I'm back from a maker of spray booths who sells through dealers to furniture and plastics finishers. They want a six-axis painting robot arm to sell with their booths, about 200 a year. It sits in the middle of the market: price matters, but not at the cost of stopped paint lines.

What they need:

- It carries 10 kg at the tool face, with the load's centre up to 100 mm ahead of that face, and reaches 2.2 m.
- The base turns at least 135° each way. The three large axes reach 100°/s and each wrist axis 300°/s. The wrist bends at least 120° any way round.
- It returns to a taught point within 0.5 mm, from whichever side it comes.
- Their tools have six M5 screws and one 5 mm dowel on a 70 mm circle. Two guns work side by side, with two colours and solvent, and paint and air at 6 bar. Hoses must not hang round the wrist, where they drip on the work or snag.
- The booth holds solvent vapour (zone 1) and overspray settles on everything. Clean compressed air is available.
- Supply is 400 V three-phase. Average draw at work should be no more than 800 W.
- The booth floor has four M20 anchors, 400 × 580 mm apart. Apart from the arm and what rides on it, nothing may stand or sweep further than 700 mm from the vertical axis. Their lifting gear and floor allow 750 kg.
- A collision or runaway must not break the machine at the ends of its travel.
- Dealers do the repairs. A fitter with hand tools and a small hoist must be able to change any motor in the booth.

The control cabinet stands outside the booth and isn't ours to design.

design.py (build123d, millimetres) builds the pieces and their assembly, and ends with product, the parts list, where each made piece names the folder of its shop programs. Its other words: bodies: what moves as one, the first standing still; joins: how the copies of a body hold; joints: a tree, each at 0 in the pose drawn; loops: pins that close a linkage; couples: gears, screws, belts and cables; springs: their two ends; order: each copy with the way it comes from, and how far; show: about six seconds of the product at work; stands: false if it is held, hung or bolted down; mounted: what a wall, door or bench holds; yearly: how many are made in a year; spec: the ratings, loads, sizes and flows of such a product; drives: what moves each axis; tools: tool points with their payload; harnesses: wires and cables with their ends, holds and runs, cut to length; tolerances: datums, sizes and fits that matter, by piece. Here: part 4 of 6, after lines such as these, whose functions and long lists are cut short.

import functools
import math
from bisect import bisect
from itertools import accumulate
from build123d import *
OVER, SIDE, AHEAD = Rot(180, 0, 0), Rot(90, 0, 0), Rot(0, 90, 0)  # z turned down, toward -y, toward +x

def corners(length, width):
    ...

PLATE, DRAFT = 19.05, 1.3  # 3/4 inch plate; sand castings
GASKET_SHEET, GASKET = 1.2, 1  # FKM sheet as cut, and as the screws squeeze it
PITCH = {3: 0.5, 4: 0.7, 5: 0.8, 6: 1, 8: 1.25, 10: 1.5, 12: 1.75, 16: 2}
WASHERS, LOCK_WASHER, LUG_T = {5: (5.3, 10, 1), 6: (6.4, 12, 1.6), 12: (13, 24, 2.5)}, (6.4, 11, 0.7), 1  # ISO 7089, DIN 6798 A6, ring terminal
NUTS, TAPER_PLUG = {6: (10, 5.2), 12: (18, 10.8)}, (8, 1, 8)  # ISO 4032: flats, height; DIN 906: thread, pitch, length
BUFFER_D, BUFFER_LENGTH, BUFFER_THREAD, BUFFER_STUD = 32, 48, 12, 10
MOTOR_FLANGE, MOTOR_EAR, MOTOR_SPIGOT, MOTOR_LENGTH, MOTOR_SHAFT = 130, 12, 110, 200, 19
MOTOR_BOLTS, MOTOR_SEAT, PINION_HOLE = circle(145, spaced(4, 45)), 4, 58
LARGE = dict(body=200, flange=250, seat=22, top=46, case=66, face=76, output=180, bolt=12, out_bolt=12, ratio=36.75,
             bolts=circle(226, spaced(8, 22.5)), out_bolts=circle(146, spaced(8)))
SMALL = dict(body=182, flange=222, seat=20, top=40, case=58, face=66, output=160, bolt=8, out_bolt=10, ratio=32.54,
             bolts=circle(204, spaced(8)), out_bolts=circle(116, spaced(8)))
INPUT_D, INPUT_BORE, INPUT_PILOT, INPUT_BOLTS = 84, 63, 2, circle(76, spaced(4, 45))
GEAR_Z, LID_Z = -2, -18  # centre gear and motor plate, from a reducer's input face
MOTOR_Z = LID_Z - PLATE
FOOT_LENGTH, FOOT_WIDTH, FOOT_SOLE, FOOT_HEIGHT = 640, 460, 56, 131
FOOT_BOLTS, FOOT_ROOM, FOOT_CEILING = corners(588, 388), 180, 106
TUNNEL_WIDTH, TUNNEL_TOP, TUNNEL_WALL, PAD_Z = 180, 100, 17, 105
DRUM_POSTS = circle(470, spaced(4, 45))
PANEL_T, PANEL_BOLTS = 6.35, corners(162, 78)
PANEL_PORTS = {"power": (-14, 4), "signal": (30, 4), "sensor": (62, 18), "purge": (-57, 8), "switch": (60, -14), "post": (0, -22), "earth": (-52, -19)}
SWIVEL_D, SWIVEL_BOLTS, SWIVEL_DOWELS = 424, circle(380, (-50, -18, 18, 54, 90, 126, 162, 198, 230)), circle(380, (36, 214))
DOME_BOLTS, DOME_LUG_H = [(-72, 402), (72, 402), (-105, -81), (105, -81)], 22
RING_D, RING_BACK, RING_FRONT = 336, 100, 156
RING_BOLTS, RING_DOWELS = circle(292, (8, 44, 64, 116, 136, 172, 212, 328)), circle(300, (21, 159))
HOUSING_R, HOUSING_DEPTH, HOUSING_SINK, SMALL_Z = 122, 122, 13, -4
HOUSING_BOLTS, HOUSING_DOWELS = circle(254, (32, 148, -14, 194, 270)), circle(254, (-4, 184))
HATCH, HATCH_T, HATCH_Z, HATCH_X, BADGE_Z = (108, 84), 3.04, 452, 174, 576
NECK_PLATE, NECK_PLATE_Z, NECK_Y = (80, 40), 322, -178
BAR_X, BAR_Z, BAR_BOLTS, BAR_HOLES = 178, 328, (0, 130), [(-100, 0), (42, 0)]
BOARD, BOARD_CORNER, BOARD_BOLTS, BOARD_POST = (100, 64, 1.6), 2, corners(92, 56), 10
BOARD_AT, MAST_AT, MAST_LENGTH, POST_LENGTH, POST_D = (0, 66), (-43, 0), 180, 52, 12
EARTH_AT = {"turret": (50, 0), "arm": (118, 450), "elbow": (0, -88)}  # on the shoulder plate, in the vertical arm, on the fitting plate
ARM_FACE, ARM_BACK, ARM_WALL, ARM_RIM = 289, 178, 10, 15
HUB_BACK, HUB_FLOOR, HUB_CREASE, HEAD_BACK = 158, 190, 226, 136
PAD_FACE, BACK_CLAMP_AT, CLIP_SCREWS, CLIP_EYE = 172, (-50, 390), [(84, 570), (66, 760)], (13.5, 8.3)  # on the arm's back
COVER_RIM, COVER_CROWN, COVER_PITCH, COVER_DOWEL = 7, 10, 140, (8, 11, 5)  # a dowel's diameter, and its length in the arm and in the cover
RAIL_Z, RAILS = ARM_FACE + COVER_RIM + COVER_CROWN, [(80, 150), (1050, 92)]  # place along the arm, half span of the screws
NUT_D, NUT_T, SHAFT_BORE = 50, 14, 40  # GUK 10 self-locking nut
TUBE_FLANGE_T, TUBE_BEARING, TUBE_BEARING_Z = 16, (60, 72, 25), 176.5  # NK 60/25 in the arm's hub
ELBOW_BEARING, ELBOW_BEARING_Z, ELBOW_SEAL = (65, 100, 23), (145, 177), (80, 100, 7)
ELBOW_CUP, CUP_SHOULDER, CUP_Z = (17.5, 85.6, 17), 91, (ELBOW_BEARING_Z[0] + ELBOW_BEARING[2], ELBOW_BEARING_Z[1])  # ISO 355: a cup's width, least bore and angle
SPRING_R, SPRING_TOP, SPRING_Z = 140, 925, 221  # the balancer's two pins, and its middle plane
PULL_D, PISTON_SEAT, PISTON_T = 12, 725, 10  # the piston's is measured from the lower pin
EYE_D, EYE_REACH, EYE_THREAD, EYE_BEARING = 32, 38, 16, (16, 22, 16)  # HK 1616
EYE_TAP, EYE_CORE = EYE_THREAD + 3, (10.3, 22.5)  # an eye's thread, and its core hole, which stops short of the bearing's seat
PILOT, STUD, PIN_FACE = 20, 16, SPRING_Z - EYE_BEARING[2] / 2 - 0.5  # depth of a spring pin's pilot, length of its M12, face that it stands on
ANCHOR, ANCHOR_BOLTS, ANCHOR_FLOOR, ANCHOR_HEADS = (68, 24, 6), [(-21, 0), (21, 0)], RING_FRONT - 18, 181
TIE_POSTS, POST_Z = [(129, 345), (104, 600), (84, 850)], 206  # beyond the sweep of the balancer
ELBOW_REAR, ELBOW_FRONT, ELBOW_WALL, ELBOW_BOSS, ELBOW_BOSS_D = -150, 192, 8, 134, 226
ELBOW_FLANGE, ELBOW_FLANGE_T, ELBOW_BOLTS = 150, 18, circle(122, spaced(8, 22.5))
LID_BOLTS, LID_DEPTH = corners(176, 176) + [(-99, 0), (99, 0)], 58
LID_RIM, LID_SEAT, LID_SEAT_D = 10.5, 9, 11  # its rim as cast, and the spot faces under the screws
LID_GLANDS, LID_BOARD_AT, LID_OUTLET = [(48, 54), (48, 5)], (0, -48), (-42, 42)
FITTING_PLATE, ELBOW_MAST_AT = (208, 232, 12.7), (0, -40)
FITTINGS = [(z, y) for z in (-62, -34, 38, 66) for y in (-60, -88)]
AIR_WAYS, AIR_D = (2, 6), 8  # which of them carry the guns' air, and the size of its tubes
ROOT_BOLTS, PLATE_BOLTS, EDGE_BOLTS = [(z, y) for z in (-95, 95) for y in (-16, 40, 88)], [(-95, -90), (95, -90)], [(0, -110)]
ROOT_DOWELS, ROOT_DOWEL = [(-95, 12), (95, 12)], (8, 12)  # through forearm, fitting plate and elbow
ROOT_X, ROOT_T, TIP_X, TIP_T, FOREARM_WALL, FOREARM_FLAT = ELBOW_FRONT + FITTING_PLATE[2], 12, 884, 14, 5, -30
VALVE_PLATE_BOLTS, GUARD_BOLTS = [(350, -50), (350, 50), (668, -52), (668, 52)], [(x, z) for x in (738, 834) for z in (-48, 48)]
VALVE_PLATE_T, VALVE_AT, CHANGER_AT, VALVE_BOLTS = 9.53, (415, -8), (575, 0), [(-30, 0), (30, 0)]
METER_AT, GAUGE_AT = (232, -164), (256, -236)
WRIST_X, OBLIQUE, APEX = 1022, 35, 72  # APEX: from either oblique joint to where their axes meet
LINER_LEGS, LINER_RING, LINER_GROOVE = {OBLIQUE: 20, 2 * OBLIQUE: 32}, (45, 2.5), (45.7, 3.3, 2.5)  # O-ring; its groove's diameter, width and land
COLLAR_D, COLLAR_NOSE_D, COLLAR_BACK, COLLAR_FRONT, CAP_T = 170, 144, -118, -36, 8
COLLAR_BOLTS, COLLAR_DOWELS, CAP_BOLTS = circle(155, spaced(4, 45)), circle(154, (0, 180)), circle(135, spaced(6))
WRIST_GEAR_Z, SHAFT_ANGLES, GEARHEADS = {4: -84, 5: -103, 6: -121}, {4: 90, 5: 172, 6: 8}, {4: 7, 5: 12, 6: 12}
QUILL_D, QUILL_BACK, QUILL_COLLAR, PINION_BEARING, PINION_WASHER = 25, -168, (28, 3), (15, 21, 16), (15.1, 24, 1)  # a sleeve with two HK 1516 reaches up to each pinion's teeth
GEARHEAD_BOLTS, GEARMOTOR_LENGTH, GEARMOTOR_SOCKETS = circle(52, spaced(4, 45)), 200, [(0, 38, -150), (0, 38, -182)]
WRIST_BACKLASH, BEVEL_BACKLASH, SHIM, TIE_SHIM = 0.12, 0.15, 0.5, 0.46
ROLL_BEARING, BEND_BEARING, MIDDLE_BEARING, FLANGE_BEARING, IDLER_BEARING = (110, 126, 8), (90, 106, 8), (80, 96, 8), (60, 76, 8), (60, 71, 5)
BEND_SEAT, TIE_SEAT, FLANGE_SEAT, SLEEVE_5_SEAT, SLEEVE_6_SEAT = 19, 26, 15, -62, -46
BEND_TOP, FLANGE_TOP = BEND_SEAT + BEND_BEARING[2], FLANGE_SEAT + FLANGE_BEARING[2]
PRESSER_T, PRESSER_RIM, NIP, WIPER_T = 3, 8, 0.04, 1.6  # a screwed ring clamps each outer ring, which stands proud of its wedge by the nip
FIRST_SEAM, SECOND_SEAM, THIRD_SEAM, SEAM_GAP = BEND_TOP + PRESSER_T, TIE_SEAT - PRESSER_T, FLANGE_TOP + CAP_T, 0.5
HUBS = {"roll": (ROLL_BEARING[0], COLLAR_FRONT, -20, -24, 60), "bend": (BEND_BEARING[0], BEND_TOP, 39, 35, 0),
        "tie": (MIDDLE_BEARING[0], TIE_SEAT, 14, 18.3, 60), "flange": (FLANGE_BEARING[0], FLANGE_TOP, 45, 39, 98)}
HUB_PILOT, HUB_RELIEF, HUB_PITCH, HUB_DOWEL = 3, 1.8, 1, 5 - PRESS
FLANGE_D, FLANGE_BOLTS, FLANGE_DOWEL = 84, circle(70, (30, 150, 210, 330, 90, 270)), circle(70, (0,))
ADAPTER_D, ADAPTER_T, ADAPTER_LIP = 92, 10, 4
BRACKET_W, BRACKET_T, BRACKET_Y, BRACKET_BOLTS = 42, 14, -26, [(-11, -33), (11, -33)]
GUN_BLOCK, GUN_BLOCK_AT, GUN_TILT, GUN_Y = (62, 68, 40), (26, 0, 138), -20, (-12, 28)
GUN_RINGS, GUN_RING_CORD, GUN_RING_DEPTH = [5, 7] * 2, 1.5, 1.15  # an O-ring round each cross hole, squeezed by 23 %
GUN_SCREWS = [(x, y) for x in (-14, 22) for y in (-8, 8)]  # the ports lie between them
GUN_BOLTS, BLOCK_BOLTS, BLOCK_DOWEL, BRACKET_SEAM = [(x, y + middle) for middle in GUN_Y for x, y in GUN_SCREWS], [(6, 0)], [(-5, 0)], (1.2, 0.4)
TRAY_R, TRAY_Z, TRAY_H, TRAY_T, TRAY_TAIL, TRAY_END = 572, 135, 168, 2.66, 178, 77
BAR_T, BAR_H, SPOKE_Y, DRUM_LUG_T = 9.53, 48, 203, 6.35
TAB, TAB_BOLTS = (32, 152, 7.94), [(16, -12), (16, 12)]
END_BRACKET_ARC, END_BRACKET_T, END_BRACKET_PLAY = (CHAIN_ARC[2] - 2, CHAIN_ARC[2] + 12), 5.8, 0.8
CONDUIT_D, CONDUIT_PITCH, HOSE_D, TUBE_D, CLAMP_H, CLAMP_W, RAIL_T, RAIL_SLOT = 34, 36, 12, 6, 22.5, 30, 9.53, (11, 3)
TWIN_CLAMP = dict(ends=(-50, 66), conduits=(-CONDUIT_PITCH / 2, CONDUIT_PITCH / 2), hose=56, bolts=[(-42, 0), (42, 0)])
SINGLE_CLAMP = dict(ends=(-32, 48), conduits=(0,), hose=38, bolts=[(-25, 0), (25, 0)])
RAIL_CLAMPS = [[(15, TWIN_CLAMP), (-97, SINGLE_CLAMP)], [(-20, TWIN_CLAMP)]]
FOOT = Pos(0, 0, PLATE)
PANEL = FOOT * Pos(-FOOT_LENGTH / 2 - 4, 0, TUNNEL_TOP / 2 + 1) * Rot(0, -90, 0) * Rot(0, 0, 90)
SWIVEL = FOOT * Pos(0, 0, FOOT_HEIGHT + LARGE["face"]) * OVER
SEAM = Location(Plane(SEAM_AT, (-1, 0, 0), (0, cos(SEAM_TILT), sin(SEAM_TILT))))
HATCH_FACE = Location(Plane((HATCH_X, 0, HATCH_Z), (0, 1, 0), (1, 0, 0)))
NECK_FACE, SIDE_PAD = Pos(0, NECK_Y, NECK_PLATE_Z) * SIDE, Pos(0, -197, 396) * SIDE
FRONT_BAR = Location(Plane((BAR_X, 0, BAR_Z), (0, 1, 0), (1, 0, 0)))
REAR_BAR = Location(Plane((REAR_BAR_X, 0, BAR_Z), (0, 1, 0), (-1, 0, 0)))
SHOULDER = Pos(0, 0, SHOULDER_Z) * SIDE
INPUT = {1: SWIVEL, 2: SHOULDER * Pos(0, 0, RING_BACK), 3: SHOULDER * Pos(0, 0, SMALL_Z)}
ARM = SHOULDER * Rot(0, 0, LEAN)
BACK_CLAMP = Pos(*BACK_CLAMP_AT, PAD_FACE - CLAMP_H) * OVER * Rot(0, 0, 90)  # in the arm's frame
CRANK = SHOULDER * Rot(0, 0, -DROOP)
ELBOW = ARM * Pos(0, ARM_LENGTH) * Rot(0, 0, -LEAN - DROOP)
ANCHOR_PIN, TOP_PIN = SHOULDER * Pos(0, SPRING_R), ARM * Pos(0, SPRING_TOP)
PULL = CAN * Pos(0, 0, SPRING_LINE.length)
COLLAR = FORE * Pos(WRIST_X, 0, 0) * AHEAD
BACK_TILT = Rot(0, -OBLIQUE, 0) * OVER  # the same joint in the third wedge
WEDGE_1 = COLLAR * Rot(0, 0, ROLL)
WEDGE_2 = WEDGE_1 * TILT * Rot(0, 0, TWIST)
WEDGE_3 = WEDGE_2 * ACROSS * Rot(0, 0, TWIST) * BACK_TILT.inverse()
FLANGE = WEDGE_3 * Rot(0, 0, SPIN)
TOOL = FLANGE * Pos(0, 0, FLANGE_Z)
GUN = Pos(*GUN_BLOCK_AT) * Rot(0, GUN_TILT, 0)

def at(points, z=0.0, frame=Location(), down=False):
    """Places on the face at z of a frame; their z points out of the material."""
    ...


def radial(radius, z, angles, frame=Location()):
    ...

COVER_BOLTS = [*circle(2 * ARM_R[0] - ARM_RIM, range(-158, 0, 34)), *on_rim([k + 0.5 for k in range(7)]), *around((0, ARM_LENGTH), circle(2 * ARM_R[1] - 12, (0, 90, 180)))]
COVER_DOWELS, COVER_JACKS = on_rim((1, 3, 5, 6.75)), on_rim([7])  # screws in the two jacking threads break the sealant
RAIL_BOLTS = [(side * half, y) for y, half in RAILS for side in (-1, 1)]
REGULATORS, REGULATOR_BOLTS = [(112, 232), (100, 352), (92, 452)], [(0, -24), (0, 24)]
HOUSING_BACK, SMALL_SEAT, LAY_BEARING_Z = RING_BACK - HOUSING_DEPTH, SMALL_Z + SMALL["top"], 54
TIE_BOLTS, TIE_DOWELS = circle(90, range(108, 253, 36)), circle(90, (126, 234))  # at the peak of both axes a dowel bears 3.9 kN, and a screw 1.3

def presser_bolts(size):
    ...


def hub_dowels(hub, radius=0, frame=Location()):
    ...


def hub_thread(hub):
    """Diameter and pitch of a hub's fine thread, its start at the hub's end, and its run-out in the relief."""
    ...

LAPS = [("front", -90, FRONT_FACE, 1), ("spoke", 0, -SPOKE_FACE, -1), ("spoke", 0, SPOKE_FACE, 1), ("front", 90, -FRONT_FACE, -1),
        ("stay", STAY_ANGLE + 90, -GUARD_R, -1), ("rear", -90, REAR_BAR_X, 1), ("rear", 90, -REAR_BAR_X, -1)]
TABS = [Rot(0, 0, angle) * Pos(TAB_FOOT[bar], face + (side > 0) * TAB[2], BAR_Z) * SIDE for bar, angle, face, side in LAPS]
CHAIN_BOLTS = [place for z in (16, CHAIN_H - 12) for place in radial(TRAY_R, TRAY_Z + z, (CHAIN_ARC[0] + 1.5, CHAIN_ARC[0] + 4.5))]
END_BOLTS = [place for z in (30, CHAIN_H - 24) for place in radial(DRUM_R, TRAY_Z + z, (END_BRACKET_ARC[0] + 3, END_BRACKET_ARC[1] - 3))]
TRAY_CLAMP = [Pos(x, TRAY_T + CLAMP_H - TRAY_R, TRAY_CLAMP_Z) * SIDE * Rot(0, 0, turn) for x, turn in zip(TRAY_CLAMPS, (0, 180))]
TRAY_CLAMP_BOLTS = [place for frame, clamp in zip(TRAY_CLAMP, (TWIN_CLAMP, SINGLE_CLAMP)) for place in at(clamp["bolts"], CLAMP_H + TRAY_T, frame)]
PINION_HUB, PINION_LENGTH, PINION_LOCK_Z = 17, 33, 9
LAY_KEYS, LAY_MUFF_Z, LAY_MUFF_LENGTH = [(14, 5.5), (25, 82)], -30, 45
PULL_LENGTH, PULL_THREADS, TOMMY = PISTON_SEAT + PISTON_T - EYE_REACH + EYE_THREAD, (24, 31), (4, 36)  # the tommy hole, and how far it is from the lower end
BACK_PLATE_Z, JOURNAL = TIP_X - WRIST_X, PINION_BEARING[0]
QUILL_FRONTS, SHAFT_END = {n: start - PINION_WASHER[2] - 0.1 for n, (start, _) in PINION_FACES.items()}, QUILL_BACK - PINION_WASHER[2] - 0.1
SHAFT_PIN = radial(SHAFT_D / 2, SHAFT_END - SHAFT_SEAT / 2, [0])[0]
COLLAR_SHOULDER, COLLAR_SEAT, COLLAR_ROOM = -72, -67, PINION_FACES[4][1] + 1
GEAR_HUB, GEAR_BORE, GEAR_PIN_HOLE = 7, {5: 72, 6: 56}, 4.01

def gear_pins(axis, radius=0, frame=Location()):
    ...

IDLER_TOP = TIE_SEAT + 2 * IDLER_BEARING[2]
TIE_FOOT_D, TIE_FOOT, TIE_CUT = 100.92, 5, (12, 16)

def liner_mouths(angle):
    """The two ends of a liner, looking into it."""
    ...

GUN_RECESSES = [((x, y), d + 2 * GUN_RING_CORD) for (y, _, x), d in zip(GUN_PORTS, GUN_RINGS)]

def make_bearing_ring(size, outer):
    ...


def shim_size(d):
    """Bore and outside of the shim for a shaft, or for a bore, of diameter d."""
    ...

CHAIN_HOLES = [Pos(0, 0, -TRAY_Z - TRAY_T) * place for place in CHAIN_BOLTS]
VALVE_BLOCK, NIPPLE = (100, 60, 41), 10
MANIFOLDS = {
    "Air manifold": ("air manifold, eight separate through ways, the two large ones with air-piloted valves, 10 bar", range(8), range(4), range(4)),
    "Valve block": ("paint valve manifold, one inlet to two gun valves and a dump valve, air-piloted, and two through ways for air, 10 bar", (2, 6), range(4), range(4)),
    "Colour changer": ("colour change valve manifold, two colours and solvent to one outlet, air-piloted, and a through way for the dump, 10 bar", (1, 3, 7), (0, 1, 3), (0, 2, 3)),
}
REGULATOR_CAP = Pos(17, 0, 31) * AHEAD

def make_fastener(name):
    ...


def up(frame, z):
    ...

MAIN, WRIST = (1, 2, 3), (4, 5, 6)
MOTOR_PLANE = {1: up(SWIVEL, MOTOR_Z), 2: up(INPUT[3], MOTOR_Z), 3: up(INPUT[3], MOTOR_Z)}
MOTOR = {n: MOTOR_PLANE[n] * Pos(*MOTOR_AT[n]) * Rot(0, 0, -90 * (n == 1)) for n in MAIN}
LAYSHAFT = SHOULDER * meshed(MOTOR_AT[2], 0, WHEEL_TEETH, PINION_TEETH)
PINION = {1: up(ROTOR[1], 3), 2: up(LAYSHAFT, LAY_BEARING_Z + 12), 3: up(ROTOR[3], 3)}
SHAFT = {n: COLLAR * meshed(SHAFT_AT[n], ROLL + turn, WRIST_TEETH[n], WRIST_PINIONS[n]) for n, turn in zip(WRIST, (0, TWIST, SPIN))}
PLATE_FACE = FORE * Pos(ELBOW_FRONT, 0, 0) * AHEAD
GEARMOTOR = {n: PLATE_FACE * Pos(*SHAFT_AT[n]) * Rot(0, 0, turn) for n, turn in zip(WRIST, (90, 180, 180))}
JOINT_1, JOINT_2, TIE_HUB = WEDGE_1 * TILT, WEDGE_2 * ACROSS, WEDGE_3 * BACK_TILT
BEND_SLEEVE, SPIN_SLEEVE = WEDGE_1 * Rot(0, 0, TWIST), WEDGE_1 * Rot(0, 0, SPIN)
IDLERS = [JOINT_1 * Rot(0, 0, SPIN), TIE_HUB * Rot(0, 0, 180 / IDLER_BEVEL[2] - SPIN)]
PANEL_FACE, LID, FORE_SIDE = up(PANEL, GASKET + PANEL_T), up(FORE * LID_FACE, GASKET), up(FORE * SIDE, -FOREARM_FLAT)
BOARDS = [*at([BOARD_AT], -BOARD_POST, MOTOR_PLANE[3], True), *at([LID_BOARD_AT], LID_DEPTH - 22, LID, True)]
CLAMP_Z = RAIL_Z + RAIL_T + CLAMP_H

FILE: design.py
TWINS = [ARM * Pos(clamps[0][0], y, CLAMP_Z) for (y, _), clamps in zip(RAILS, RAIL_CLAMPS)] + TRAY_CLAMP[:1]
SINGLES = [ARM * Pos(RAIL_CLAMPS[0][1][0], RAILS[0][0], CLAMP_Z), TRAY_CLAMP[1], ARM * BACK_CLAMP]
VALVES = at([VALVE_AT, CHANGER_AT, METER_AT], VALVE_PLATE_T, FORE_SIDE)
REGULATOR = at(REGULATORS, PAD_FACE, ARM, True) + at([GAUGE_AT], VALVE_PLATE_T, FORE_SIDE)
EARTHS = {"foot": PANEL * Pos(*PANEL_PORTS["earth"], GASKET) * OVER, "turret": MOTOR_PLANE[3] * Pos(*EARTH_AT["turret"]) * OVER,
          "arm": ARM * Pos(*EARTH_AT["arm"], POST_Z) * Rot(0, 0, -90), "elbow": PLATE_FACE * Pos(*EARTH_AT["elbow"]) * OVER * Rot(0, 0, -90)}
CLIPS = at(CLIP_SCREWS, PAD_FACE, ARM, True)
PINION_BEARINGS = [up(SHAFT[n], QUILL_FRONTS[n] - 0.3 - PINION_BEARING[2]) for n in WRIST] + [up(SHAFT[n], QUILL_BACK + 0.3) for n in WRIST]
PRESSERS = [(BEND_BEARING, up(JOINT_1, BEND_TOP)), (MIDDLE_BEARING, up(JOINT_2, TIE_SEAT) * OVER)]
LINERS = [(OBLIQUE, WEDGE_1), (OBLIQUE, WEDGE_3 * OVER), (2 * OBLIQUE, up(WEDGE_2, APEX) * Rot(0, 0, 180))]
LINER_RINGS = [up(frame * mouth, LINER_GROOVE[2] + LINER_GROOVE[1] / 2) for angle, frame in LINERS for mouth in liner_mouths(angle)]
ROLL_SEAT, TIE_TOP, IDLER_HOUSINGS = COLLAR_FRONT - ROLL_BEARING[2], TIE_SEAT + MIDDLE_BEARING[2], (JOINT_1, TIE_HUB)
SLEEVE_5_TOP, SLEEVE_6_TOP = SLEEVE_5_SEAT + MIDDLE_BEARING[2], SLEEVE_6_SEAT + FLANGE_BEARING[2]
SHIMS = {60: [up(SPIN_SLEEVE, SLEEVE_6_SEAT - SHIM), up(SPIN_SLEEVE, SLEEVE_6_TOP), *(up(idler, z) for idler in IDLERS for z in (TIE_SEAT - SHIM, IDLER_TOP)), up(FLANGE, FLANGE_SEAT - SHIM)],
         80: [up(BEND_SLEEVE, SLEEVE_5_SEAT - SHIM), up(BEND_SLEEVE, SLEEVE_5_TOP), up(TIE_HUB, TIE_TOP)],
         90: [up(WEDGE_2, BEND_SEAT - SHIM)], 110: [up(WEDGE_1, ROLL_SEAT - SHIM)],
         71: [up(frame, TIE_SEAT - SHIM) for frame in IDLER_HOUSINGS], 76: [up(BEND_SLEEVE, SLEEVE_6_TOP), up(WEDGE_3, FLANGE_SEAT - SHIM)],
         96: [up(WEDGE_1, SLEEVE_5_TOP), up(JOINT_2, TIE_TOP)], 106: [up(JOINT_1, BEND_SEAT - SHIM)], 126: [up(COLLAR, ROLL_SEAT - SHIM)]}
# each is pressed on up to the root of its neck: length and place
WEAR_SLEEVES = {"roll": (CAP_T, up(WEDGE_1, COLLAR_FRONT + SEAM_GAP)), "bend": (PRESSER_T, up(WEDGE_2, BEND_TOP + SEAM_GAP)),
                "tie": (PRESSER_T, up(TIE_HUB, TIE_SEAT - SEAM_GAP) * OVER), "flange": (CAP_T, up(FLANGE, FLANGE_TOP + SEAM_GAP))}
GLANDS = at(LID_GLANDS, LID_DEPTH, LID)
OUTLET = LID * Pos(*LID_OUTLET, LID_DEPTH)
UNIONS = at(FITTINGS, FITTING_PLATE[2], PLATE_FACE)
GUNS = at([(0, y) for y in GUN_Y], GUN_BLOCK[2] / 2, TOOL * GUN)
GUN_SEALS = at([spot for spot, _ in GUN_RECESSES], (GUN_BLOCK[2] - GUN_RING_DEPTH) / 2, TOOL * GUN)
GUN_WASHERS = at(GUN_BOLTS, -GUN_BLOCK[2] / 2, TOOL * GUN, True)
# rolling bearings: size, name as sold, grams, places
BEARINGS = {
    "Layshaft bearing": ((20, 42, 12), "deep groove ball bearing 6004-2RS 20 x 42 x 12", 70, [up(LAYSHAFT, LAY_BEARING_Z)]),
    "Elbow bearing": (ELBOW_BEARING, "taper roller bearing 32013 X 65 x 100 x 23", 630, [up(ELBOW, CUP_Z[0]) * OVER, up(ELBOW, CUP_Z[1])]),
    "Roll bearing": (ROLL_BEARING, "slim crossed roller bearing 110 x 126 x 8", 160, [up(WEDGE_1, ROLL_SEAT)]),
    "Bend bearing": (BEND_BEARING, "slim crossed roller bearing 90 x 106 x 8", 135, [up(JOINT_1, BEND_SEAT)]),
    "Middle bearing": (MIDDLE_BEARING, "slim crossed roller bearing 80 x 96 x 8", 120, [up(WEDGE_1, SLEEVE_5_SEAT), up(JOINT_2, TIE_SEAT), up(WEDGE_1, WRIST_GEAR_Z[4])]),
    "Flange bearing": (FLANGE_BEARING, "slim crossed roller bearing 60 x 76 x 8", 95, [up(WEDGE_1, SLEEVE_6_SEAT), up(WEDGE_3, FLANGE_SEAT)]),
    "Idler bearing": (IDLER_BEARING, "slim crossed roller bearing 60 x 71 x 5, matched in pairs", 40, [up(frame, TIE_SEAT + z) for z in (0, IDLER_BEARING[2]) for frame in IDLER_HOUSINGS]),
}


def each(frames, points, z, down=False):
    return [place for frame in frames for place in at(points, z, frame, down)]


CLAMP_TOPS = each(TWINS[:2], TWIN_CLAMP["bolts"], CLAMP_H) + each(SINGLES[::2], SINGLE_CLAMP["bolts"], CLAMP_H)
TRAY_CLAMP_TOPS = [up(place, -TRAY_T - 2 * CLAMP_H) * OVER for place in TRAY_CLAMP_BOLTS]
FASTENERS = {
    "Foot screw": ("ISO4762 M16x70", at(FOOT_BOLTS, FOOT_SOLE - 4, FOOT)),
    "Swivel output screw": ("ISO4762 M12x45", at(LARGE["out_bolts"], FOOT_CEILING, FOOT, True)),
    "Reducer screw": ("ISO4762 M12x40", each([INPUT[1], INPUT[2]], LARGE["bolts"], LARGE["top"])),
    "Small reducer screw": ("ISO4762 M8x35", at(SMALL["bolts"], SMALL["seat"], INPUT[3], True)),
    "Centre gear screw": ("ISO4762 M5x16", each(INPUT.values(), INPUT_BOLTS, GEAR_Z - 8, True)),
    "Motor screw": ("ISO4762 M8x25", each(MOTOR.values(), MOTOR_BOLTS, -MOTOR_EAR, True)),
    "Pinion set screw": ("ISO4026 M6x8", [radial(MOTOR_SHAFT / 2 + 8, z, [180], frame)[0] for frame, z in [*((PINION[n], PINION_LOCK_Z) for n in MAIN), (LAYSHAFT, LAY_MUFF_Z + 12)]]),
    "Swivel screw": ("ISO4762 M10x75", at(SWIVEL_BOLTS, LARGE["seat"], SWIVEL)),
    "Swivel dowel": ("ISO2338 8x50", at(SWIVEL_DOWELS, MOTOR_Z - 11, SWIVEL)),
    "End bracket screw": ("ISO7380 M6x8", [up(place, -TRAY_T) * OVER for place in END_BOLTS]),
    "Drum screw": ("ISO4762 M8x16", at(DRUM_POSTS, PAD_Z + DRUM_LUG_T, FOOT)),
    "Panel screw": ("ISO4762 M5x16", at(PANEL_BOLTS, 0, PANEL_FACE)),
    "Earth screw": ("ISO4762 M6x8", [up(place, LOCK_WASHER[2] + LUG_T) for place in EARTHS.values()]),
    "Board screw": ("ISO4762 M3x6", each(BOARDS, BOARD_BOLTS, BOARD[2])),
    "Ring screw": ("ISO4762 M10x45", at(RING_BOLTS, RING_BACK + 30, SHOULDER)),
    "Ring dowel": ("ISO2338 12x32", at(RING_DOWELS, RING_BACK + 16, SHOULDER, True)),
    "Anchor screw": ("ISO4762 M12x65", at(ANCHOR_BOLTS, ANCHOR_HEADS, ANCHOR_PIN)),
    "Pull rod nut": ("ISO4032 M12", [up(PULL, -EYE_REACH - NUTS[PULL_D][1])]),
    "Housing screw": ("ISO4762 M8x140", at(HOUSING_BOLTS, MOTOR_Z + HOUSING_SINK, INPUT[3], True)),
    "Housing dowel": ("ISO2338 8x24", at(HOUSING_DOWELS, RING_BACK - 12, SHOULDER) + at(HOUSING_DOWELS, HOUSING_BACK - 12, SHOULDER)),
    "Tube screw": ("ISO4762 M10x35", at(SMALL["out_bolts"], SMALL_Z + SMALL["face"] + TUBE_FLANGE_T, CRANK)),
    "Dome screw": ("ISO4762 M8x40", at(DOME_BOLTS, GASKET + DOME_LUG_H, SEAM)),
    "Hatch screw": ("ISO7380 M4x10", at(corners(HATCH[0] - 16, HATCH[1] - 16), GASKET + HATCH_T, HATCH_FACE)),
    "Neck plate screw": ("ISO7380 M4x10", at(corners(NECK_PLATE[0] - 14, NECK_PLATE[1] - 14), HATCH_T, NECK_FACE)),
    "Arm washer": ("ISO7089 M12", at(LARGE["out_bolts"], HUB_FLOOR, ARM)),
    "Arm screw": ("ISO4762 M12x35", at(LARGE["out_bolts"], HUB_FLOOR + WASHERS[12][2], ARM)),
    "Clip screw": ("ISO7380 M5x10", [up(place, 1.8) for place in CLIPS]),
    "Elbow screw": ("ISO4762 M10x25", at(ELBOW_BOLTS, ELBOW_BOSS - ELBOW_FLANGE_T + 9, ELBOW)),
    "Cover screw": ("ISO7380 M5x16", at(COVER_BOLTS, ARM_FACE + COVER_RIM, ARM)),
    "Cover dowel": ("ISO2338 8x16", at(COVER_DOWELS, ARM_FACE - COVER_DOWEL[1], ARM)),
    "Rail screw": ("ISO4762 M6x20", at(RAIL_BOLTS, RAIL_Z + RAIL_T - RAIL_SLOT[1], ARM)),
    "Clamp washer": ("ISO7089 M6", CLAMP_TOPS),
    "Clamp screw": ("ISO4762 M6x55", [up(place, WASHERS[6][2]) for place in CLAMP_TOPS]),
    "Tray clamp screw": ("ISO4762 M6x55", TRAY_CLAMP_BOLTS),
    "Tray clamp nut": ("ISO4032 M6", [up(place, WASHERS[6][2]) for place in TRAY_CLAMP_TOPS]),
    "Tray clamp washer": ("ISO7089 M6", TRAY_CLAMP_TOPS),
    "Gearhead screw": ("ISO4762 M5x20", each(GEARMOTOR.values(), GEARHEAD_BOLTS, FITTING_PLATE[2])),
    "Plate screw": ("ISO4762 M8x25", at(PLATE_BOLTS, FITTING_PLATE[2], PLATE_FACE)),
    "Plate edge screw": ("ISO4762 M5x25", at(EDGE_BOLTS, FITTING_PLATE[2], PLATE_FACE)),
    "Forearm screw": ("ISO4762 M8x40", at(ROOT_BOLTS, FITTING_PLATE[2] + ROOT_T, PLATE_FACE)),
    "Lid screw": ("ISO4762 M6x20", at(LID_BOLTS, LID_SEAT, LID)),
    "Forearm dowel": ("ISO2338 8x32", at(ROOT_DOWELS, -9, PLATE_FACE)),
    "Shaft pin": ("ISO2338 5x20", [SHAFT[n] * SHAFT_PIN * OVER for n in WRIST]),
    "Collar screw": ("ISO4762 M6x80", at(COLLAR_BOLTS, COLLAR_SEAT, COLLAR)),
    "Collar dowel": ("ISO2338 5x36", at(COLLAR_DOWELS, BACK_PLATE_Z - 8, COLLAR)),
    "Cap screw": ("ISO4762 M3x10", at(CAP_BOLTS, COLLAR_FRONT + CAP_T - 3.5, COLLAR) + at(presser_bolts(FLANGE_BEARING), THIRD_SEAM - 3.5, WEDGE_3)),
    "Presser screw": ("ISO10642 M3x8", [place for size, frame in PRESSERS for place in at(presser_bolts(size), PRESSER_T, frame)]),
    "Gear pin": ("ISO2338 4x6", [place for n, frame in ((5, BEND_SLEEVE), (6, SPIN_SLEEVE)) for place in gear_pins(n, GEAR_BORE[n] / 2 - 2.7, frame)]),
    "Roll dowel": ("DIN7979 5x10", hub_dowels("roll", ROLL_BEARING[0] / 2 - 4.5, WEDGE_1)),
    "Wedge dowel": ("DIN7979 5x16", [place for hub, deep, frame in (("bend", 3.8, WEDGE_2), ("tie", 4.3, TIE_HUB), ("flange", 4.5, FLANGE)) for place in hub_dowels(hub, HUBS[hub][0] / 2 - deep, frame)]),
    "Tie gear screw": ("ISO4762 M4x16", at(TIE_BOLTS, TIE_FOOT, JOINT_1)),
    "Tie gear dowel": ("ISO2338 6x16", at(TIE_DOWELS, TIE_FOOT - 16, JOINT_1)),
    "Flange dowel": ("ISO2338 5x16", at(FLANGE_DOWEL, -8, TOOL)),
    "Adapter screw": ("ISO7380 M5x20", at(FLANGE_BOLTS[:4], ADAPTER_T, TOOL)),
    "Bracket screw": ("ISO4762 M5x20", at(BRACKET_BOLTS, 5.5, TOOL, True)),
    "Block screw": ("ISO7380 M5x25", at(BLOCK_BOLTS, BRACKET_T - BRACKET_Y, TOOL * GUN * SIDE)),
    "Block dowel": ("ISO2338 4x20", at(BLOCK_DOWEL, -8 - BRACKET_Y, TOOL * GUN * SIDE)),
    "Gun washer": ("ISO7089 M5", GUN_WASHERS),
    "Gun screw": ("ISO4762 M5x50", [up(place, WASHERS[5][2]) for place in GUN_WASHERS]),
    "Valve plate screw": ("ISO7380 M5x16", at(VALVE_PLATE_BOLTS, VALVE_PLATE_T, FORE_SIDE)),
    "Guard screw": ("ISO7380 M5x10", at(GUARD_BOLTS, 2, FORE_SIDE)),
    "Valve screw": ("ISO4762 M5x50", each(VALVES, VALVE_BOLTS, VALVE_BLOCK[2])),
    "Regulator screw": ("ISO4762 M5x12", each(REGULATOR, REGULATOR_BOLTS, 5)),
    "Bar bolt": ("ISO4017 M10x20", each([FRONT_BAR, REAR_BAR], [(y, 0) for y in BAR_BOLTS], BAR_T)),
    "Tab screw": ("ISO7380 M6x16", [place for frame, (*_, side) in zip(TABS, LAPS) for place in at(TAB_BOLTS, (side < 0) * TAB[2], frame, side > 0)]),
    "Chain screw": ("ISO7380 M6x12", CHAIN_BOLTS),
}


def placed(piece, places):
    return [place * piece for place in places]


def fastened(name):
    return placed(make_fastener(FASTENERS[name][0]), FASTENERS[name][1])


def rings(name, outer, make=make_bearing_ring):
    return placed(make(BEARINGS[name][0], outer), BEARINGS[name][3])


def halves(frames):
    return [frame * turn for frame in frames for turn in (Location(), OVER)]


# ================================================================ what the pieces are
CAST, TRAY_PAINT, GEAR_STEEL = "#b3aea4 paint", "#9c9b98 paint", "case-hardening steel 16MnCr5"
MADE = {
    "Base plate": ("mild steel S235", "#77736d paint"),
    "Foot": ("ductile iron", "#8d8a84 paint"),
    "Panel gasket": ("rubber FKM", "black rubber"),
    "Connector panel": ("mild steel S235", "zinc steel"),
    "Drum": ("mild steel S235", TRAY_PAINT),
    "Drum lug": ("mild steel S235", TRAY_PAINT),
    "Chain shelf": ("mild steel S235", TRAY_PAINT),
    "Swivel housing": ("ductile iron", "#8d8a84 paint"),
    "Swivel plate": ("mild steel S235", "#8d8a84 paint"),
    "Stop dog": ("alloy steel 42CrMo4", "blackened steel"),
    "Centre gear": (GEAR_STEEL, "steel"),
    "Motor pinion": (GEAR_STEEL, "steel"),
    "Guard tube": ("steel C45", "steel"),
    "Cable tube": ("steel C45", "steel"),
    "Cable mast": ("alloy steel 42CrMo4", "steel"),
    "Measuring board": ("FR4", "green"),
    "Turret": ("cast iron", CAST),
    "Dome gasket": ("rubber FKM", "black rubber"),
    "Dome": ("aluminium A356", CAST),
    "Hatch gasket": ("rubber FKM", "black rubber"),
    "Hatch": ("aluminium 5052-H32", CAST),
    "Neck plate": ("aluminium 5052-H32", "#6c6a66 paint"),
    "Shoulder ring": ("cast iron", CAST),
    "Gear housing": ("cast iron", "cast iron"),
    "Shoulder plate": ("mild steel S235", "blackened steel"),
    "Layshaft": ("steel C45", "steel"),
    "Layshaft coupling": ("steel C45", "steel"),
    "Torque tube": ("alloy steel 42CrMo4", "steel"),
    "Crank": ("alloy steel 42CrMo4", "steel"),
    "Crank pin": (GEAR_STEEL, "steel"),
    "Link rod": ("structural steel S355", "black paint"),
    "Anchor block": ("steel C45", "steel"),
    "Spring pin": (GEAR_STEEL, "steel"),
    "Spring eye": ("steel C45", "steel"),
    "Spring can": ("mild steel S235", "steel"),
    "Can cap": ("structural steel S355", "steel"),
    "Can gland": ("structural steel S355", "steel"),
    "Piston": ("ductile iron", "cast iron"),
    "Pull rod": ("steel C45", "steel"),
    "Balancing spring": ("spring steel", "blackened steel"),
    "Vertical arm": ("aluminium A356", CAST),  # A356-T6
    "Tie post": ("alloy steel 42CrMo4", "steel"),
    "Arm cover": ("aluminium A356", CAST),
    "Lower rail": ("mild steel S235", "zinc steel"),
    "Upper rail": ("mild steel S235", "zinc steel"),
    "Twin clamp half": ("acetal (POM)", "black plastic"),
    "Single clamp half": ("acetal (POM)", "black plastic"),
    "Elbow shaft": ("alloy steel 42CrMo4", "steel"),
    "Elbow spacer": ("steel C45", "steel"),
    "Cone spacer": ("steel C45", "steel"),
    "Elbow housing": ("aluminium A356", CAST),  # A356-T6
    "Lid gasket": ("rubber FKM", "black rubber"),
    "Elbow lid": ("aluminium A356", CAST),
    "Fitting plate": ("aluminium 6061-T6", "aluminium"),
    "Forearm": ("aluminium A356", CAST),  # A356-T6
    "Drive shaft": ("structural steel S355", "steel"),
    "Roll pinion": (GEAR_STEEL, "steel"),
    "Bend pinion": (GEAR_STEEL, "steel"),

    "Spin pinion": (GEAR_STEEL, "steel"),
    "Roll pinion sleeve": ("steel C45", "steel"),
    "Bend pinion sleeve": ("steel C45", "steel"),
    "Spin pinion sleeve": ("steel C45", "steel"),
    "Back plate": ("aluminium 6061-T6", CAST),
    "Wrist collar": ("aluminium 6061-T6", CAST),
    "Collar cap": ("aluminium 6061-T6", "black anodised"),
    "Roll sleeve": (GEAR_STEEL, "steel"),
    "Bend sleeve": (GEAR_STEEL, "steel"),
    "Spin sleeve": (GEAR_STEEL, "steel"),
    "Bend gear": (GEAR_STEEL, "steel"),
    "Spin gear": (GEAR_STEEL, "steel"),
    "First wedge": ("aluminium A356", CAST),  # A356-T6
    "Tie gear": (GEAR_STEEL, "steel"),
    "Tie shim": ("stainless steel 304", "stainless steel"),
    "Idler": (GEAR_STEEL, "steel"),
    "Bend hub": (GEAR_STEEL, "steel"),
    "Middle wedge": ("aluminium A356", CAST),  # A356-T6
    "Tie hub": (GEAR_STEEL, "steel"),
    "Third wedge": ("aluminium A356", CAST),  # A356-T6
    "Output gear": (GEAR_STEEL, "steel"),
    "Bend presser": ("steel C45", CAST),
    "Tie presser": ("steel C45", CAST),
    "Flange cap": ("aluminium 6061-T6", "black anodised"),
    "End liner": ("PA12", "white plastic"),
    "Middle liner": ("PA12", "white plastic"),
    "Tool flange": ("stainless steel 303", "stainless steel"),
    "Adapter": ("acetal (POM)", "#f1eee2 plastic"),
    "Gun bracket": ("acetal (POM)", "#f1eee2 plastic"),
    "Gun block": ("acetal (POM)", "#f1eee2 plastic"),
    "Valve plate": ("aluminium 6061-T6", "#5d5952 paint"),
    "Hose guard": ("PET", "clear"),
    "Tray wall": ("mild steel S235", TRAY_PAINT),
    "Tray floor": ("mild steel S235", TRAY_PAINT),
    "Chain guard": ("mild steel S235", TRAY_PAINT),
    "Tab": ("structural steel S355", TRAY_PAINT),
    "Front bar": ("structural steel S355", TRAY_PAINT),
    "Rear bar": ("structural steel S355", TRAY_PAINT),
    "Spoke": ("structural steel S355", TRAY_PAINT),
    "Stay": ("structural steel S355", TRAY_PAINT),
}


def point(frame, x=0.0, y=0.0, z=0.0):
    return [round(v, 3) for v in (frame * Pos(x, y, z)).position]


def way(frame, x=0.0, y=0.0, z=1.0):
    return [round(v, 7) for v in ((frame * Pos(x, y, z)).position - frame.position).normalized()]


def threads(places, d, depth, male=False, pitch=None):
    return [{"male": male, "d": d, "pitch": pitch or PITCH[d], "from": point(place), "to": point(place, z=-depth)} for place in places]


def unit(name, material, finish, grams, tapped=None):
    return {"bought": name, "material": material, "finish": finish, "grams": grams, **({"threads": tapped} if tapped else {})}


def stud(d, depth, pitch):
    return threads([Location()], d, depth, True, pitch)


def reducer(prefix, name, size, grams):
    return {f"{prefix} case": unit(name, "steel", "blackened steel", grams[0]),
            f"{prefix} output": unit(name, "steel", "steel", grams[1], threads(at(size["out_bolts"], size["face"]), size["out_bolt"], 24)),
            f"{prefix} input": unit(name, "steel", "steel", grams[2], threads(at(INPUT_BOLTS, GEAR_Z - INPUT_PILOT, down=True), 5, 13))}


SERVO = "AC servo motor 2 kW, 6.4 N m, 3000 rpm, 400 V 4.5 A, with resolver and 24 V spring brake"
NAMES = {4: "Roll", 5: "Bend", 6: "Spin"}
WRIST_SERVO = {n: f"AC servo gear motor 500 W, 1.6 N m, 3000 rpm, 400 V 1.3 A, with resolver, 24 V spring brake and planetary gearbox {GEARHEADS[n]}:1" for n in WRIST}
PIECES = {
    **{name: {"folder": name.lower().replace(" ", "_"), "material": material, "finish": finish} for name, (material, finish) in MADE.items()},
    **{name: {"bought": size} for name, (size, _) in FASTENERS.items() if size.startswith("ISO")},
    **{name: unit(f"hardened dowel pin {FASTENERS[name][0]} with an M3 pulling thread", "bearing steel", "ground steel", grams) for name, grams in (("Roll dowel", 1.3), ("Wedge dowel", 2.2))},
    **{f"{name} {ring} ring": unit(sold, "bearing steel", "ground steel", grams * share) for name, (_, sold, grams, _) in BEARINGS.items()
       for ring, share in zip(("outer", "inner"), (0.27, 0.73) if "taper" in sold else (0.5, 0.5))},  # a cone carries its rollers
    **{f"{kind} ring {d}": {**unit(f"spiral retaining ring (circlip) for a {d} mm {kind.lower()}", "spring steel", "blackened steel", round(d / 15)), "flexible": True}
       for kind, sizes in (("Bore", (96, 76, 71)), ("Shaft", (80, 60, 36, 35))) for d in sizes},
    **reducer("Reducer", "hollow cycloidal reducer 36.75:1, 1176 N m, with main bearings and seals", LARGE, (5400, 12200, 1000)),
    **reducer("Small reducer", "hollow cycloidal reducer 32.54:1, 490 N m, with main bearings and seals", SMALL, (4000, 7700, 1000)),
    "Motor": unit(SERVO, "aluminium", "black paint", 8200),
    "Motor rotor": unit(SERVO, "steel", "steel", 3000),
    **{f"{NAMES[n]} motor": unit(WRIST_SERVO[n], "aluminium", "black paint", 2700, threads(at(GEARHEAD_BOLTS), 5, 10)) for n in WRIST},
    **{f"{NAMES[n]} motor output": unit(WRIST_SERVO[n], "steel", "steel", 340) for n in WRIST},
    "Rod bearing": unit("needle bearing NK 35/30, 35 x 45 x 30", "bearing steel", "steel", 110),
    "Rod washer": unit("thrust washer AS 3552, 35 x 52 x 1", "bearing steel", "steel", 9),
    "Tube bearing": unit("needle bearing NK 60/25, 60 x 72 x 25", "bearing steel", "steel", 185),
    "Eye bearing": unit("needle bearing HK1616 16 x 22 x 16", "bearing steel", "steel", 16),
    "Can bush": unit("sintered bronze bush 12 x 16 x 12", "bronze", "bronze", 7),
    "Centre seal": unit("shaft seal 60 x 85 x 8", "rubber FKM", "black rubber", 40),
    "Cable tube seal": unit("shaft seal 38 x 52 x 7", "rubber FKM", "black rubber", 14),
    "Cable tube bush": unit("polymer plain bearing bush 36 x 40 x 20", "PA66", "grey plastic", 7),
    "Taper plug": unit("taper screw plug DIN 906 M8 x 1", "steel", "zinc steel", 2, stud(TAPER_PLUG[0], TAPER_PLUG[2], TAPER_PLUG[1])),
    "Pinion bearing": unit("needle bearing HK1516 15 x 21 x 16", "bearing steel", "steel", 15),
    "Pinion washer": unit("bronze thrust washer 15 x 24 x 1", "bronze", "bronze", 2.4),
    "Shaft coupling": unit("backlash-free jaw coupling 40 x 54 with clamp hubs, bores 14 with keyway and 20, 21 N m, 42 at peak", "aluminium", "aluminium", 135),
    **{f"Shim {d}": unit("laminated peel shim washer {:.0f} x {:.0f}, leaves of 0.025, peeled from 0.8 to about 0.5".format(*shim_size(d)), "stainless steel", "stainless steel", d / 40) for d in SHIMS},
    **{f"{hub.title()} wear sleeve": unit(f"thin-wall wear sleeve for a {HUBS[hub][0] + 5} mm lip, hard coated and plunge ground, cut to {length} long", "stainless steel", "stainless steel", round(HUBS[hub][0] * length / 125, 1))
       for hub, (length, _) in WEAR_SLEEVES.items()},
    "Tail cage": unit("needle bearing cage K 60 x 65 x 20", "bearing steel", "steel", 52),
    **{f"{medium} port ring": {"bought": f"ORING {d}x{GUN_RING_CORD}", "material": "rubber FFKM"} for medium, d in zip(("Paint", "Air"), GUN_RINGS)},
    "Liner ring": {"bought": "ORING 45x2.5", "material": "rubber FKM"},
    "Sleeve seal": unit("shaft seal 55 x 63 x 5", "rubber FKM", "black rubber", 7),
    "Short key": unit("parallel key DIN 6885 A 6x6x14", "steel", "steel", 4),
    "Long key": unit("parallel key DIN 6885 A 6x6x25", "steel", "steel", 7),
    "Earth lock washer": unit("serrated lock washer DIN 6798 A6", "spring steel", "zinc steel", 0.35),
    "Foot seal": {"bought": "ORING 200x4"},
    "Shoulder seal": unit("axial lip seal for a groove 314 x 328 x 4", "rubber FKM", "black rubber", 45),
    "Elbow seal": unit("shaft seal 80 x 100 x 7", "rubber FKM", "black rubber", 40),
    "Roll seal": unit("shaft seal 115 x 124 x 5", "rubber FKM", "black rubber", 15),
    "Bend seal": unit("wiper seal 95 x 104 x 1.6", "rubber FKM", "black rubber", 5),
    "Tie seal": unit("wiper seal 85 x 94 x 1.6", "rubber FKM", "black rubber", 5),
    "Flange seal": unit("shaft seal 65 x 75 x 5", "rubber FKM", "black rubber", 10),
    "Stop buffer": unit("emergency-stop crash damper 32 x 48 with a steel M12 stud, 560 J in 25 mm, 37 kN", "polyester TPC", "black plastic", 45, stud(BUFFER_THREAD, BUFFER_STUD, PITCH[BUFFER_THREAD])),
    "Power socket": unit("circular socket M40, 36 poles, 400 V 10 A, M32 x 1.5", "brass", "nickel", 160, stud(32, 10, 1.5)),
    "Signal socket": unit("circular socket M23, 12 poles, M25 x 1.5", "brass", "nickel", 70, stud(25, 10, 1.5)),
    "Sensor socket": unit("circular socket M12, 4 poles, for intrinsically safe circuits, M16 x 1.5", "brass", "#3f8fd6 plastic", 25, stud(16, 10, 1.5)),
    "Purge inlet": unit("push-in fitting M16 x 1.5, 12 mm tube", "brass", "nickel", 35, stud(16, 8, 1.5)),
    "Purge switch": unit("intrinsically safe differential pressure switch 0.5 to 100 mbar, plus port in its body, reference port through its M10 x 1 stud", "stainless steel", "stainless steel", 80, stud(10, 7, 1)),
    "Purge outlet": unit("purge relief valve with spark arrester and intrinsically safe flow switch, M20 x 1.5, M8 socket", "stainless steel", "stainless steel", 110, stud(20, 10, 1.5)),
    "Test plug": unit("screw plug DIN908 M16x1.5, steel, hexagon socket 8", "steel", "zinc steel", 22, stud(16, 12, 1.5)),
    "Plug ring": unit("copper washer DIN 7603 A 16 x 20 x 1.5", "copper", "copper", 1.5),
    "Tube clip": unit("cushioned steel hose clip for two 6 mm tubes, one M5 screw", "steel", "zinc steel", 7),
    "Board post": unit("hexagon standoff M3 x 10, male and female", "brass", "nickel", 2, stud(3, 6, 0.5) + threads([Pos(0, 0, BOARD_POST)], 3, 6)),
    "Bulkhead union": unit("push-in bulkhead union M14 x 1, 6 mm tube", "stainless steel", "stainless steel", 25, stud(14, 14, 1)),
    "Air union": unit("push-in bulkhead union M16 x 1, 8 mm tube", "stainless steel", "stainless steel", 32, stud(16, 14, 1)),
    "Conduit gland": unit("conduit gland M32 x 1.5, 45 degree swivel elbow, with a sealing insert", "PA6", "black plastic", 30, stud(32, 11, 1.5)),
    "Gun fitting": unit("push-in fitting with a long M5 thread, 6 mm tube", "stainless steel", "stainless steel", 9, stud(5, 10, 0.8)),
    "Gun air fitting": unit("push-in fitting M10 x 1, 8 mm tube", "stainless steel", "stainless steel", 16, stud(10, 10, 1)),
    **{name: unit(sold, "stainless steel", "#55514a paint", 1100) for name, (sold, *_) in MANIFOLDS.items()},
    "Air regulator": unit("air pressure regulator 10 bar", "aluminium", "black paint", 160, threads([REGULATOR_CAP], 20, 9, pitch=1)),
    "Air regulator knob": unit("air pressure regulator 10 bar", "acetal", "#1769c4 plastic", 20, threads([REGULATOR_CAP], 20, 7, True, 1)),
    "Paint regulator": unit("paint pressure regulator 10 bar", "stainless steel", "stainless steel", 380, threads([REGULATOR_CAP], 20, 9, pitch=1)),
    "Paint regulator bonnet": unit("paint pressure regulator 10 bar", "stainless steel", "stainless steel", 60, threads([REGULATOR_CAP], 20, 7, True, 1)),
    "Spray gun": unit("automatic spray gun for a manifold", "PEEK", "#d8c294 plastic", 280, threads(at(GUN_SCREWS, down=True), 5, 12)),
    "Gun nozzle": unit("automatic spray gun for a manifold", "stainless steel", "blackened steel", 12),
    "Gun cap": unit("automatic spray gun for a manifold", "acetal", "black plastic", 4),
    "Energy chain": unit("energy chain 130 x 52 inside, antistatic, with steel end bracket and coupling plate", "PA6", "black plastic", 4200, threads([up(place, -TRAY_T) for place in CHAIN_HOLES], 6, 12)),
    "End bracket": unit("steel mounting bracket for the fixed end of an energy chain 130 x 52", "steel", "zinc steel", 640, threads([up(place, END_BRACKET_T) for place in END_BOLTS], 6, END_BRACKET_T)),
    "Lock nut": unit("self-locking slotted nut GUK 10, M50 x 1.5", "steel", "steel", 175, threads([Pos(0, 0, NUT_T)], NUT_D, NUT_T, pitch=1.5)),
}
# threads between two made pieces
PLANNED = {
    "Cable mast": stud(8, 11, 1.25), "Tie post": stud(8, 11, 1.25),
    "Spring pin": threads([Pos(0, 0, PIN_FACE - PILOT)], 12, STUD, True), "Anchor block": threads([Pos(0, 0, PIN_FACE - PILOT)], 12, STUD + 3),
    "Vertical arm": threads(at([(0, SPRING_TOP)], PIN_FACE - PILOT), 12, STUD + 3) + threads(at(TIE_POSTS, POST_Z), 8, 14),
    "Can cap": stud(PULL_D, EYE_THREAD, PITCH[PULL_D]), "Spring eye": threads(radial(EYE_REACH, 0, [0]), PULL_D, EYE_TAP), "Piston": threads([Pos(0, 0, PISTON_T)], PULL_D, 2 * PISTON_T),
    "Pull rod": threads([OVER], PULL_D, PULL_THREADS[0], True) + threads([Pos(0, 0, PULL_LENGTH)], PULL_D, PULL_THREADS[1], True),
    **{piece: threads(at([(0, 0)], HUBS[hub][2], frame, HUBS[hub][2] < HUBS[hub][1]), hub_thread(hub)[0], abs(HUBS[hub][2] - HUBS[hub][1]) - HUB_PILOT - HUB_RELIEF, male, HUB_PITCH)
       for hub, bolt, nut, place in (("roll", "Roll sleeve", "First wedge", Location()), ("bend", "Bend hub", "Middle wedge", Location()), ("tie", "Tie hub", "Third wedge", BACK_TILT), ("flange", "Output gear", "Tool flange", Location()))
       for piece, male, frame in ((bolt, True, Location()), (nut, False, place))},
    "Connector panel": threads(at([PANEL_PORTS["post"]], PANEL_T), 8, PANEL_T),
    "Swivel plate": threads(at([MAST_AT], LID_Z), 8, PLATE), "Shoulder plate": threads(at([MAST_AT], LID_Z), 8, PLATE),
    "Fitting plate": threads(at([ELBOW_MAST_AT], FITTING_PLATE[2]), 8, FITTING_PLATE[2]),
}
for piece, planned in PLANNED.items():
    PIECES[piece]["threads"] = planned


# ================================================================ bodies, joins and joints
def of(name, *numbers):
    """Copies of a piece: those numbered, or else all of a set of fasteners, or the only one."""
    return [f"{name}-{k}" for k in numbers or range(1, len(FASTENERS[name][1]) + 1 if name in FASTENERS else 2)]


def one(*names):
    return [copy for name in names for copy in of(name)]


def batch(name, k, size):
    """The k-th group of that many copies."""
    return of(name, *range((k - 1) * size + 1, k * size + 1))


def outer(name, k=1):
    return f"{name} bearing outer ring-{k}"


def inner(name, k=1):
    return f"{name} bearing inner ring-{k}"


def earth(k):
    return [f"Earth lock washer-{k}", f"Earth screw-{k}"]


UNION_COPIES = [f"Air union-{AIR_WAYS.index(k) + 1}" if k in AIR_WAYS else f"Bulkhead union-{k + 1 - bisect(AIR_WAYS, k)}" for k in range(len(UNIONS))]
GUN_FITTINGS = [f"{name}-{k}" for k in (1, 2) for name in ("Gun fitting", "Gun air fitting")]
HUB_NUTS = dict(zip(HUBS, one("First wedge", "Middle wedge", "Third wedge", "Tool flange")))
BODIES = {
    "foot": one("Base plate", "Foot"),
    "turret": one("Swivel housing", "Swivel plate", "Stop dog", "Turret", "Dome gasket", "Dome", "Hatch gasket", "Hatch", "Neck plate", "Shoulder ring", "Gear housing", "Shoulder plate", "Anchor block", "Spring pin",
                  "Measuring board", "Small reducer case", "Shoulder seal", "Test plug", "Plug ring", "Tray wall", "Tray floor", "Chain guard", "Front bar", "Rear bar", "Stay", "Energy chain",
                  "Reducer screw", "Small reducer screw", "Motor screw", "Swivel screw", "Swivel dowel", "Anchor screw", "Ring screw", "Ring dowel", "Housing screw", "Housing dowel", "Dome screw", "Hatch screw",
                  "Neck plate screw", "Tray clamp screw", "Tray clamp washer", "Tray clamp nut", "Bar bolt", "Tab screw", "Chain screw")
    + one("Guard tube", "Cable tube", "Shaft ring 36") + earth(2) + of("Cable mast", 2, 3) + of("Reducer case", 1, 2) + of("Motor", *MAIN) + batch("Board post", 1, 4) + batch("Board screw", 1, 4) + batch("Tab", 1, 7) + of("Spoke", 1, 2)
    + of("Twin clamp half", 5, 6) + of("Single clamp half", 3, 4) + batch("Taper plug", 1, 4) + batch("Stop buffer", 2, 2) + [outer("Layshaft")],
    **{f"input {n}": [piece, f"Centre gear-{n}"] + batch("Centre gear screw", n, 4) for n, piece in zip(MAIN, ("Reducer input-1", "Reducer input-2", "Small reducer input-1"))},
    **{f"rotor {n}": [f"Motor rotor-{n}", f"Motor pinion-{n}", f"Pinion set screw-{n}"] for n in (1, 3)},
    "rotor 2": ["Motor rotor-2", "Motor pinion-2", inner("Layshaft")] + of("Pinion set screw", 2, 4) + one("Layshaft", "Layshaft coupling", "Short key", "Long key"),
    "arm": one("Vertical arm", "Arm cover", "Cover dowel", "Lower rail", "Upper rail", "Tube bearing", "Elbow seal", "Air regulator", "Air regulator knob",
               "Arm washer", "Arm screw", "Cover screw", "Rail screw", "Clamp washer", "Clamp screw", "Clip screw")
    + ["Reducer output-2", "Centre seal-2", "Spring pin-2", outer("Elbow"), outer("Elbow", 2)] + of("Tie post", 1, 2, 3) + batch("Twin clamp half", 1, 4) + of("Single clamp half", 1, 2, 5, 6)
    + of("Paint regulator", 1, 2) + of("Paint regulator bonnet", 1, 2) + batch("Regulator screw", 1, 6) + of("Tube clip", 1, 2) + earth(3),
    "can": one("Spring can", "Can cap", "Can gland", "Can bush", "Balancing spring", "Spring eye", "Eye bearing"),
    "pull rod": one("Pull rod", "Piston", "Pull rod nut") + ["Spring eye-2", "Eye bearing-2"],
    "crank": one("Small reducer output", "Torque tube", "Cable tube seal", "Cable tube bush", "Tube screw", "Crank", "Crank pin", "Lock nut", "Shaft ring 35") + of("Rod washer", 1, 3) + batch("Stop buffer", 3, 2),
    "rod": ["Link rod-1"] + of("Rod bearing", 1, 2),
    "forearm": one("Elbow shaft", "Cone spacer", "Elbow spacer", "Elbow housing", "Lid gasket", "Elbow lid", "Fitting plate", "Forearm", "Back plate", "Wrist collar", "Collar cap", "Valve plate", "Hose guard", "Roll motor", "Bend motor",
                   "Spin motor", "Roll seal", "Purge outlet", "Elbow screw", "Gearhead screw", "Plate screw", "Plate edge screw", "Forearm screw", "Lid screw", "Collar screw", "Collar dowel", "Valve plate screw", "Guard screw", "Valve screw")
    + ["Crank-2", "Crank pin-2", "Lock nut-2", "Shaft ring 35-2", "Rod washer-2", "Rod washer-4", "Measuring board-2", "Cable mast-4", "Paint regulator-3", "Paint regulator bonnet-3", inner("Elbow"), inner("Elbow", 2), outer("Roll")]
    + batch("Board screw", 2, 4) + one("Sleeve seal", "Forearm dowel", *(f"{NAMES[n]} pinion sleeve" for n in WRIST)) + of("Taper plug", 5, 7, 8, 9) + batch("Cap screw", 1, 6)
    + batch("Pinion bearing", 1, 6) + earth(4) + UNION_COPIES + of("Conduit gland", 1, 2) + one(*MANIFOLDS) + of("Regulator screw", 7, 8) + batch("Stop buffer", 4, 2) + one("Shim 126"),
    **{f"shaft {n}": one(f"{NAMES[n]} motor output", f"{NAMES[n]} pinion") + [f"{name}-{n - 3}" for name in ("Drive shaft", "Shaft coupling", "Shaft pin")] + of("Pinion washer", n - 3, n) for n in WRIST},
    "first wedge": one("First wedge", "Roll wear sleeve", "Roll sleeve", "Tie gear", "Tie shim", "Roll dowel", "Tie gear screw", "Tie gear dowel", "Bend presser", "Bore ring 96", "Bore ring 71", "Bend seal", "End liner")
    + [inner("Roll"), outer("Middle"), outer("Middle", 3), outer("Bend"), outer("Idler"), outer("Idler", 3)] + one("Shim 71", "Shim 96", "Shim 106", "Shim 110") + batch("Presser screw", 1, 8) + of("Liner ring", 1, 2),
    "bend sleeve": one("Bend sleeve", "Shaft ring 80", "Bore ring 76", "Shim 76") + [inner("Middle"), inner("Middle", 3), outer("Flange")] + of("Shim 80", 1, 2),
    "spin sleeve": one("Spin sleeve", "Tail cage") + [inner("Flange")] + of("Shaft ring 60", 1, 4, 5) + of("Shim 60", 1, 2),
    "gear 5": ["Bend gear-1"] + batch("Gear pin", 1, 4),
    "gear 6": ["Spin gear-1"] + batch("Gear pin", 2, 4),
    "middle wedge": one("Middle wedge", "Bend wear sleeve", "Bend hub", "Shim 90", "Tie presser", "Tie seal", "Middle liner") + ["Taper plug-6", "Shim 96-2", inner("Bend"), outer("Middle", 2)]
    + batch("Wedge dowel", 1, 3) + batch("Presser screw", 2, 8) + of("Liner ring", 5, 6),
    "third wedge": one("Third wedge", "Tie wear sleeve", "Tie hub", "Flange cap", "Flange seal") + ["Bore ring 71-2", "Shim 71-2", "Shim 76-2", "Shim 80-3", "End liner-2"]
    + [inner("Middle", 2), outer("Idler", 2), outer("Idler", 4), outer("Flange", 2)] + batch("Wedge dowel", 2, 3) + of("Cap screw", *range(7, 15)) + of("Liner ring", 3, 4),
    **{f"idler {k}": [f"Idler-{k}", f"Shaft ring 60-{k + 1}", inner("Idler", k), inner("Idler", k + 2)] + batch("Shim 60", k + 1, 2) for k in (1, 2)},
    "flange": one("Tool flange", "Flange wear sleeve", "Output gear", "Adapter", "Gun bracket", "Gun block", "Flange dowel", "Adapter screw", "Bracket screw", "Block screw", "Block dowel", "Gun washer", "Gun screw")
    + ["Shim 60-7", inner("Flange", 2)] + batch("Wedge dowel", 3, 3) + GUN_FITTINGS + [copy for name in ("Spray gun", "Gun nozzle", "Gun cap", "Paint port ring", "Air port ring") for copy in of(name, 1, 2)],
}
PRESSED = [
    (outer("Layshaft"), "Gear housing-1"), (inner("Layshaft"), "Layshaft-1"), ("Guard tube-1", "Swivel plate-1"), ("Cable tube-1", "Shoulder plate-1"),
    ("Elbow seal-1", "Vertical arm-1"), ("Roll seal-1", "Collar cap-1"), ("Bend seal-1", "Bend presser-1"), ("Tie seal-1", "Tie presser-1"), ("Flange seal-1", "Flange cap-1"), ("Sleeve seal-1", "Back plate-1"),
    ("Shoulder seal-1", "Shoulder ring-1"), ("Flange dowel-1", "Tool flange-1"), ("Block dowel-1", "Gun block-1"), ("Tube bearing-1", "Vertical arm-1"), ("Cable tube seal-1", "Torque tube-1"), ("Can bush-1", "Can gland-1"),
    ("Crank-1", "Torque tube-1"), ("Crank-2", "Elbow shaft-1"), ("Cable tube bush-1", "Torque tube-1"),
    (outer("Roll"), "Wrist collar-1"), (outer("Bend"), "First wedge-1"), (outer("Middle", 2), "Middle wedge-1"), (outer("Flange", 2), "Third wedge-1"),
    *[pair for name, numbers, housing, shaft in (("Middle", (1, 3), "Roll sleeve-1", "Bend sleeve-1"), ("Flange", (1,), "Bend sleeve-1", "Spin sleeve-1"),
                                                 ("Idler", (1, 3), "Tie gear-1", "Idler-1"), ("Idler", (2, 4), "Tie hub-1", "Idler-2"))
      for k in numbers for pair in ((outer(name, k), housing), (inner(name, k), shaft))],
    *[(f"{hub.title()} wear sleeve-1", nut) for hub, nut in HUB_NUTS.items()],
    *[pair for k in (1, 2) for pair in ((f"Centre seal-{k}", f"Reducer output-{k}"), (f"Eye bearing-{k}", f"Spring eye-{k}"), (f"Ring dowel-{k}", "Shoulder ring-1"))],
    *[pair for k in (1, 2) for pair in ((outer("Elbow", k), "Vertical arm-1"), (f"Crank pin-{k}", f"Crank-{k}"), (f"Rod bearing-{k}", "Link rod-1"), (f"Swivel dowel-{k}", "Swivel housing-1"),
                                        (f"Collar dowel-{k}", "Back plate-1"), (f"Forearm dowel-{k}", "Fitting plate-1"))],
    *[(copy, "Gear housing-1") for copy in of("Housing dowel")], *[(copy, "First wedge-1") for copy in one("Roll dowel", "Tie gear dowel")], *[(copy, "Vertical arm-1") for copy in of("Cover dowel")],
    *[(copy, gear) for k, gear in enumerate(one("Bend gear", "Spin gear"), 1) for copy in batch("Gear pin", k, 4)],
    *[(copy, nut) for k, nut in enumerate(one("Middle wedge", "Third wedge", "Tool flange"), 1) for copy in batch("Wedge dowel", k, 3)],
    *[(copy, f"{NAMES[n]} pinion sleeve-1") for n in WRIST for copy in ["Back plate-1"] + of("Pinion bearing", n - 3, n)],
    *[(copy, f"{NAMES[n]} pinion-1") for n in WRIST for copy in (f"Drive shaft-{n - 3}", f"Shaft pin-{n - 3}")],
]
CLAMPED = [(f"Shaft coupling-{n - 3}", shaft) for n in WRIST for shaft in (f"{NAMES[n]} motor output-1", f"Drive shaft-{n - 3}")]
# MAG stitch welds; the balancer's can is welded all round
WELDED = [("Can cap-1", "Spring can-1"), ("Can gland-1", "Spring can-1"), ("Chain shelf-1", "Drum-1"), ("Tray floor-1", "Tray wall-1"), ("Spoke-1", "Front bar-1"), ("Spoke-2", "Front bar-1"), ("Stay-1", "Front bar-1"),
          *[(f"Tab-{k}", "Tray wall-1" if k < 5 else "Chain guard-1") for k in range(1, 8)], *[(copy, "Drum-1") for copy in batch("Drum lug", 1, 4)]]


def hinge(name, on, moves, frame, z=0.0, **more):
    return {"name": name, "type": "hinge", "on": on, "moves": moves, "at": point(frame, z=z), "axis": way(frame), **more}


def couple(follows, drive, ratio, follower, driver, **more):
    return {"follows": follows, "drive": drive, "ratio": ratio, "between": [follower, driver], **more}
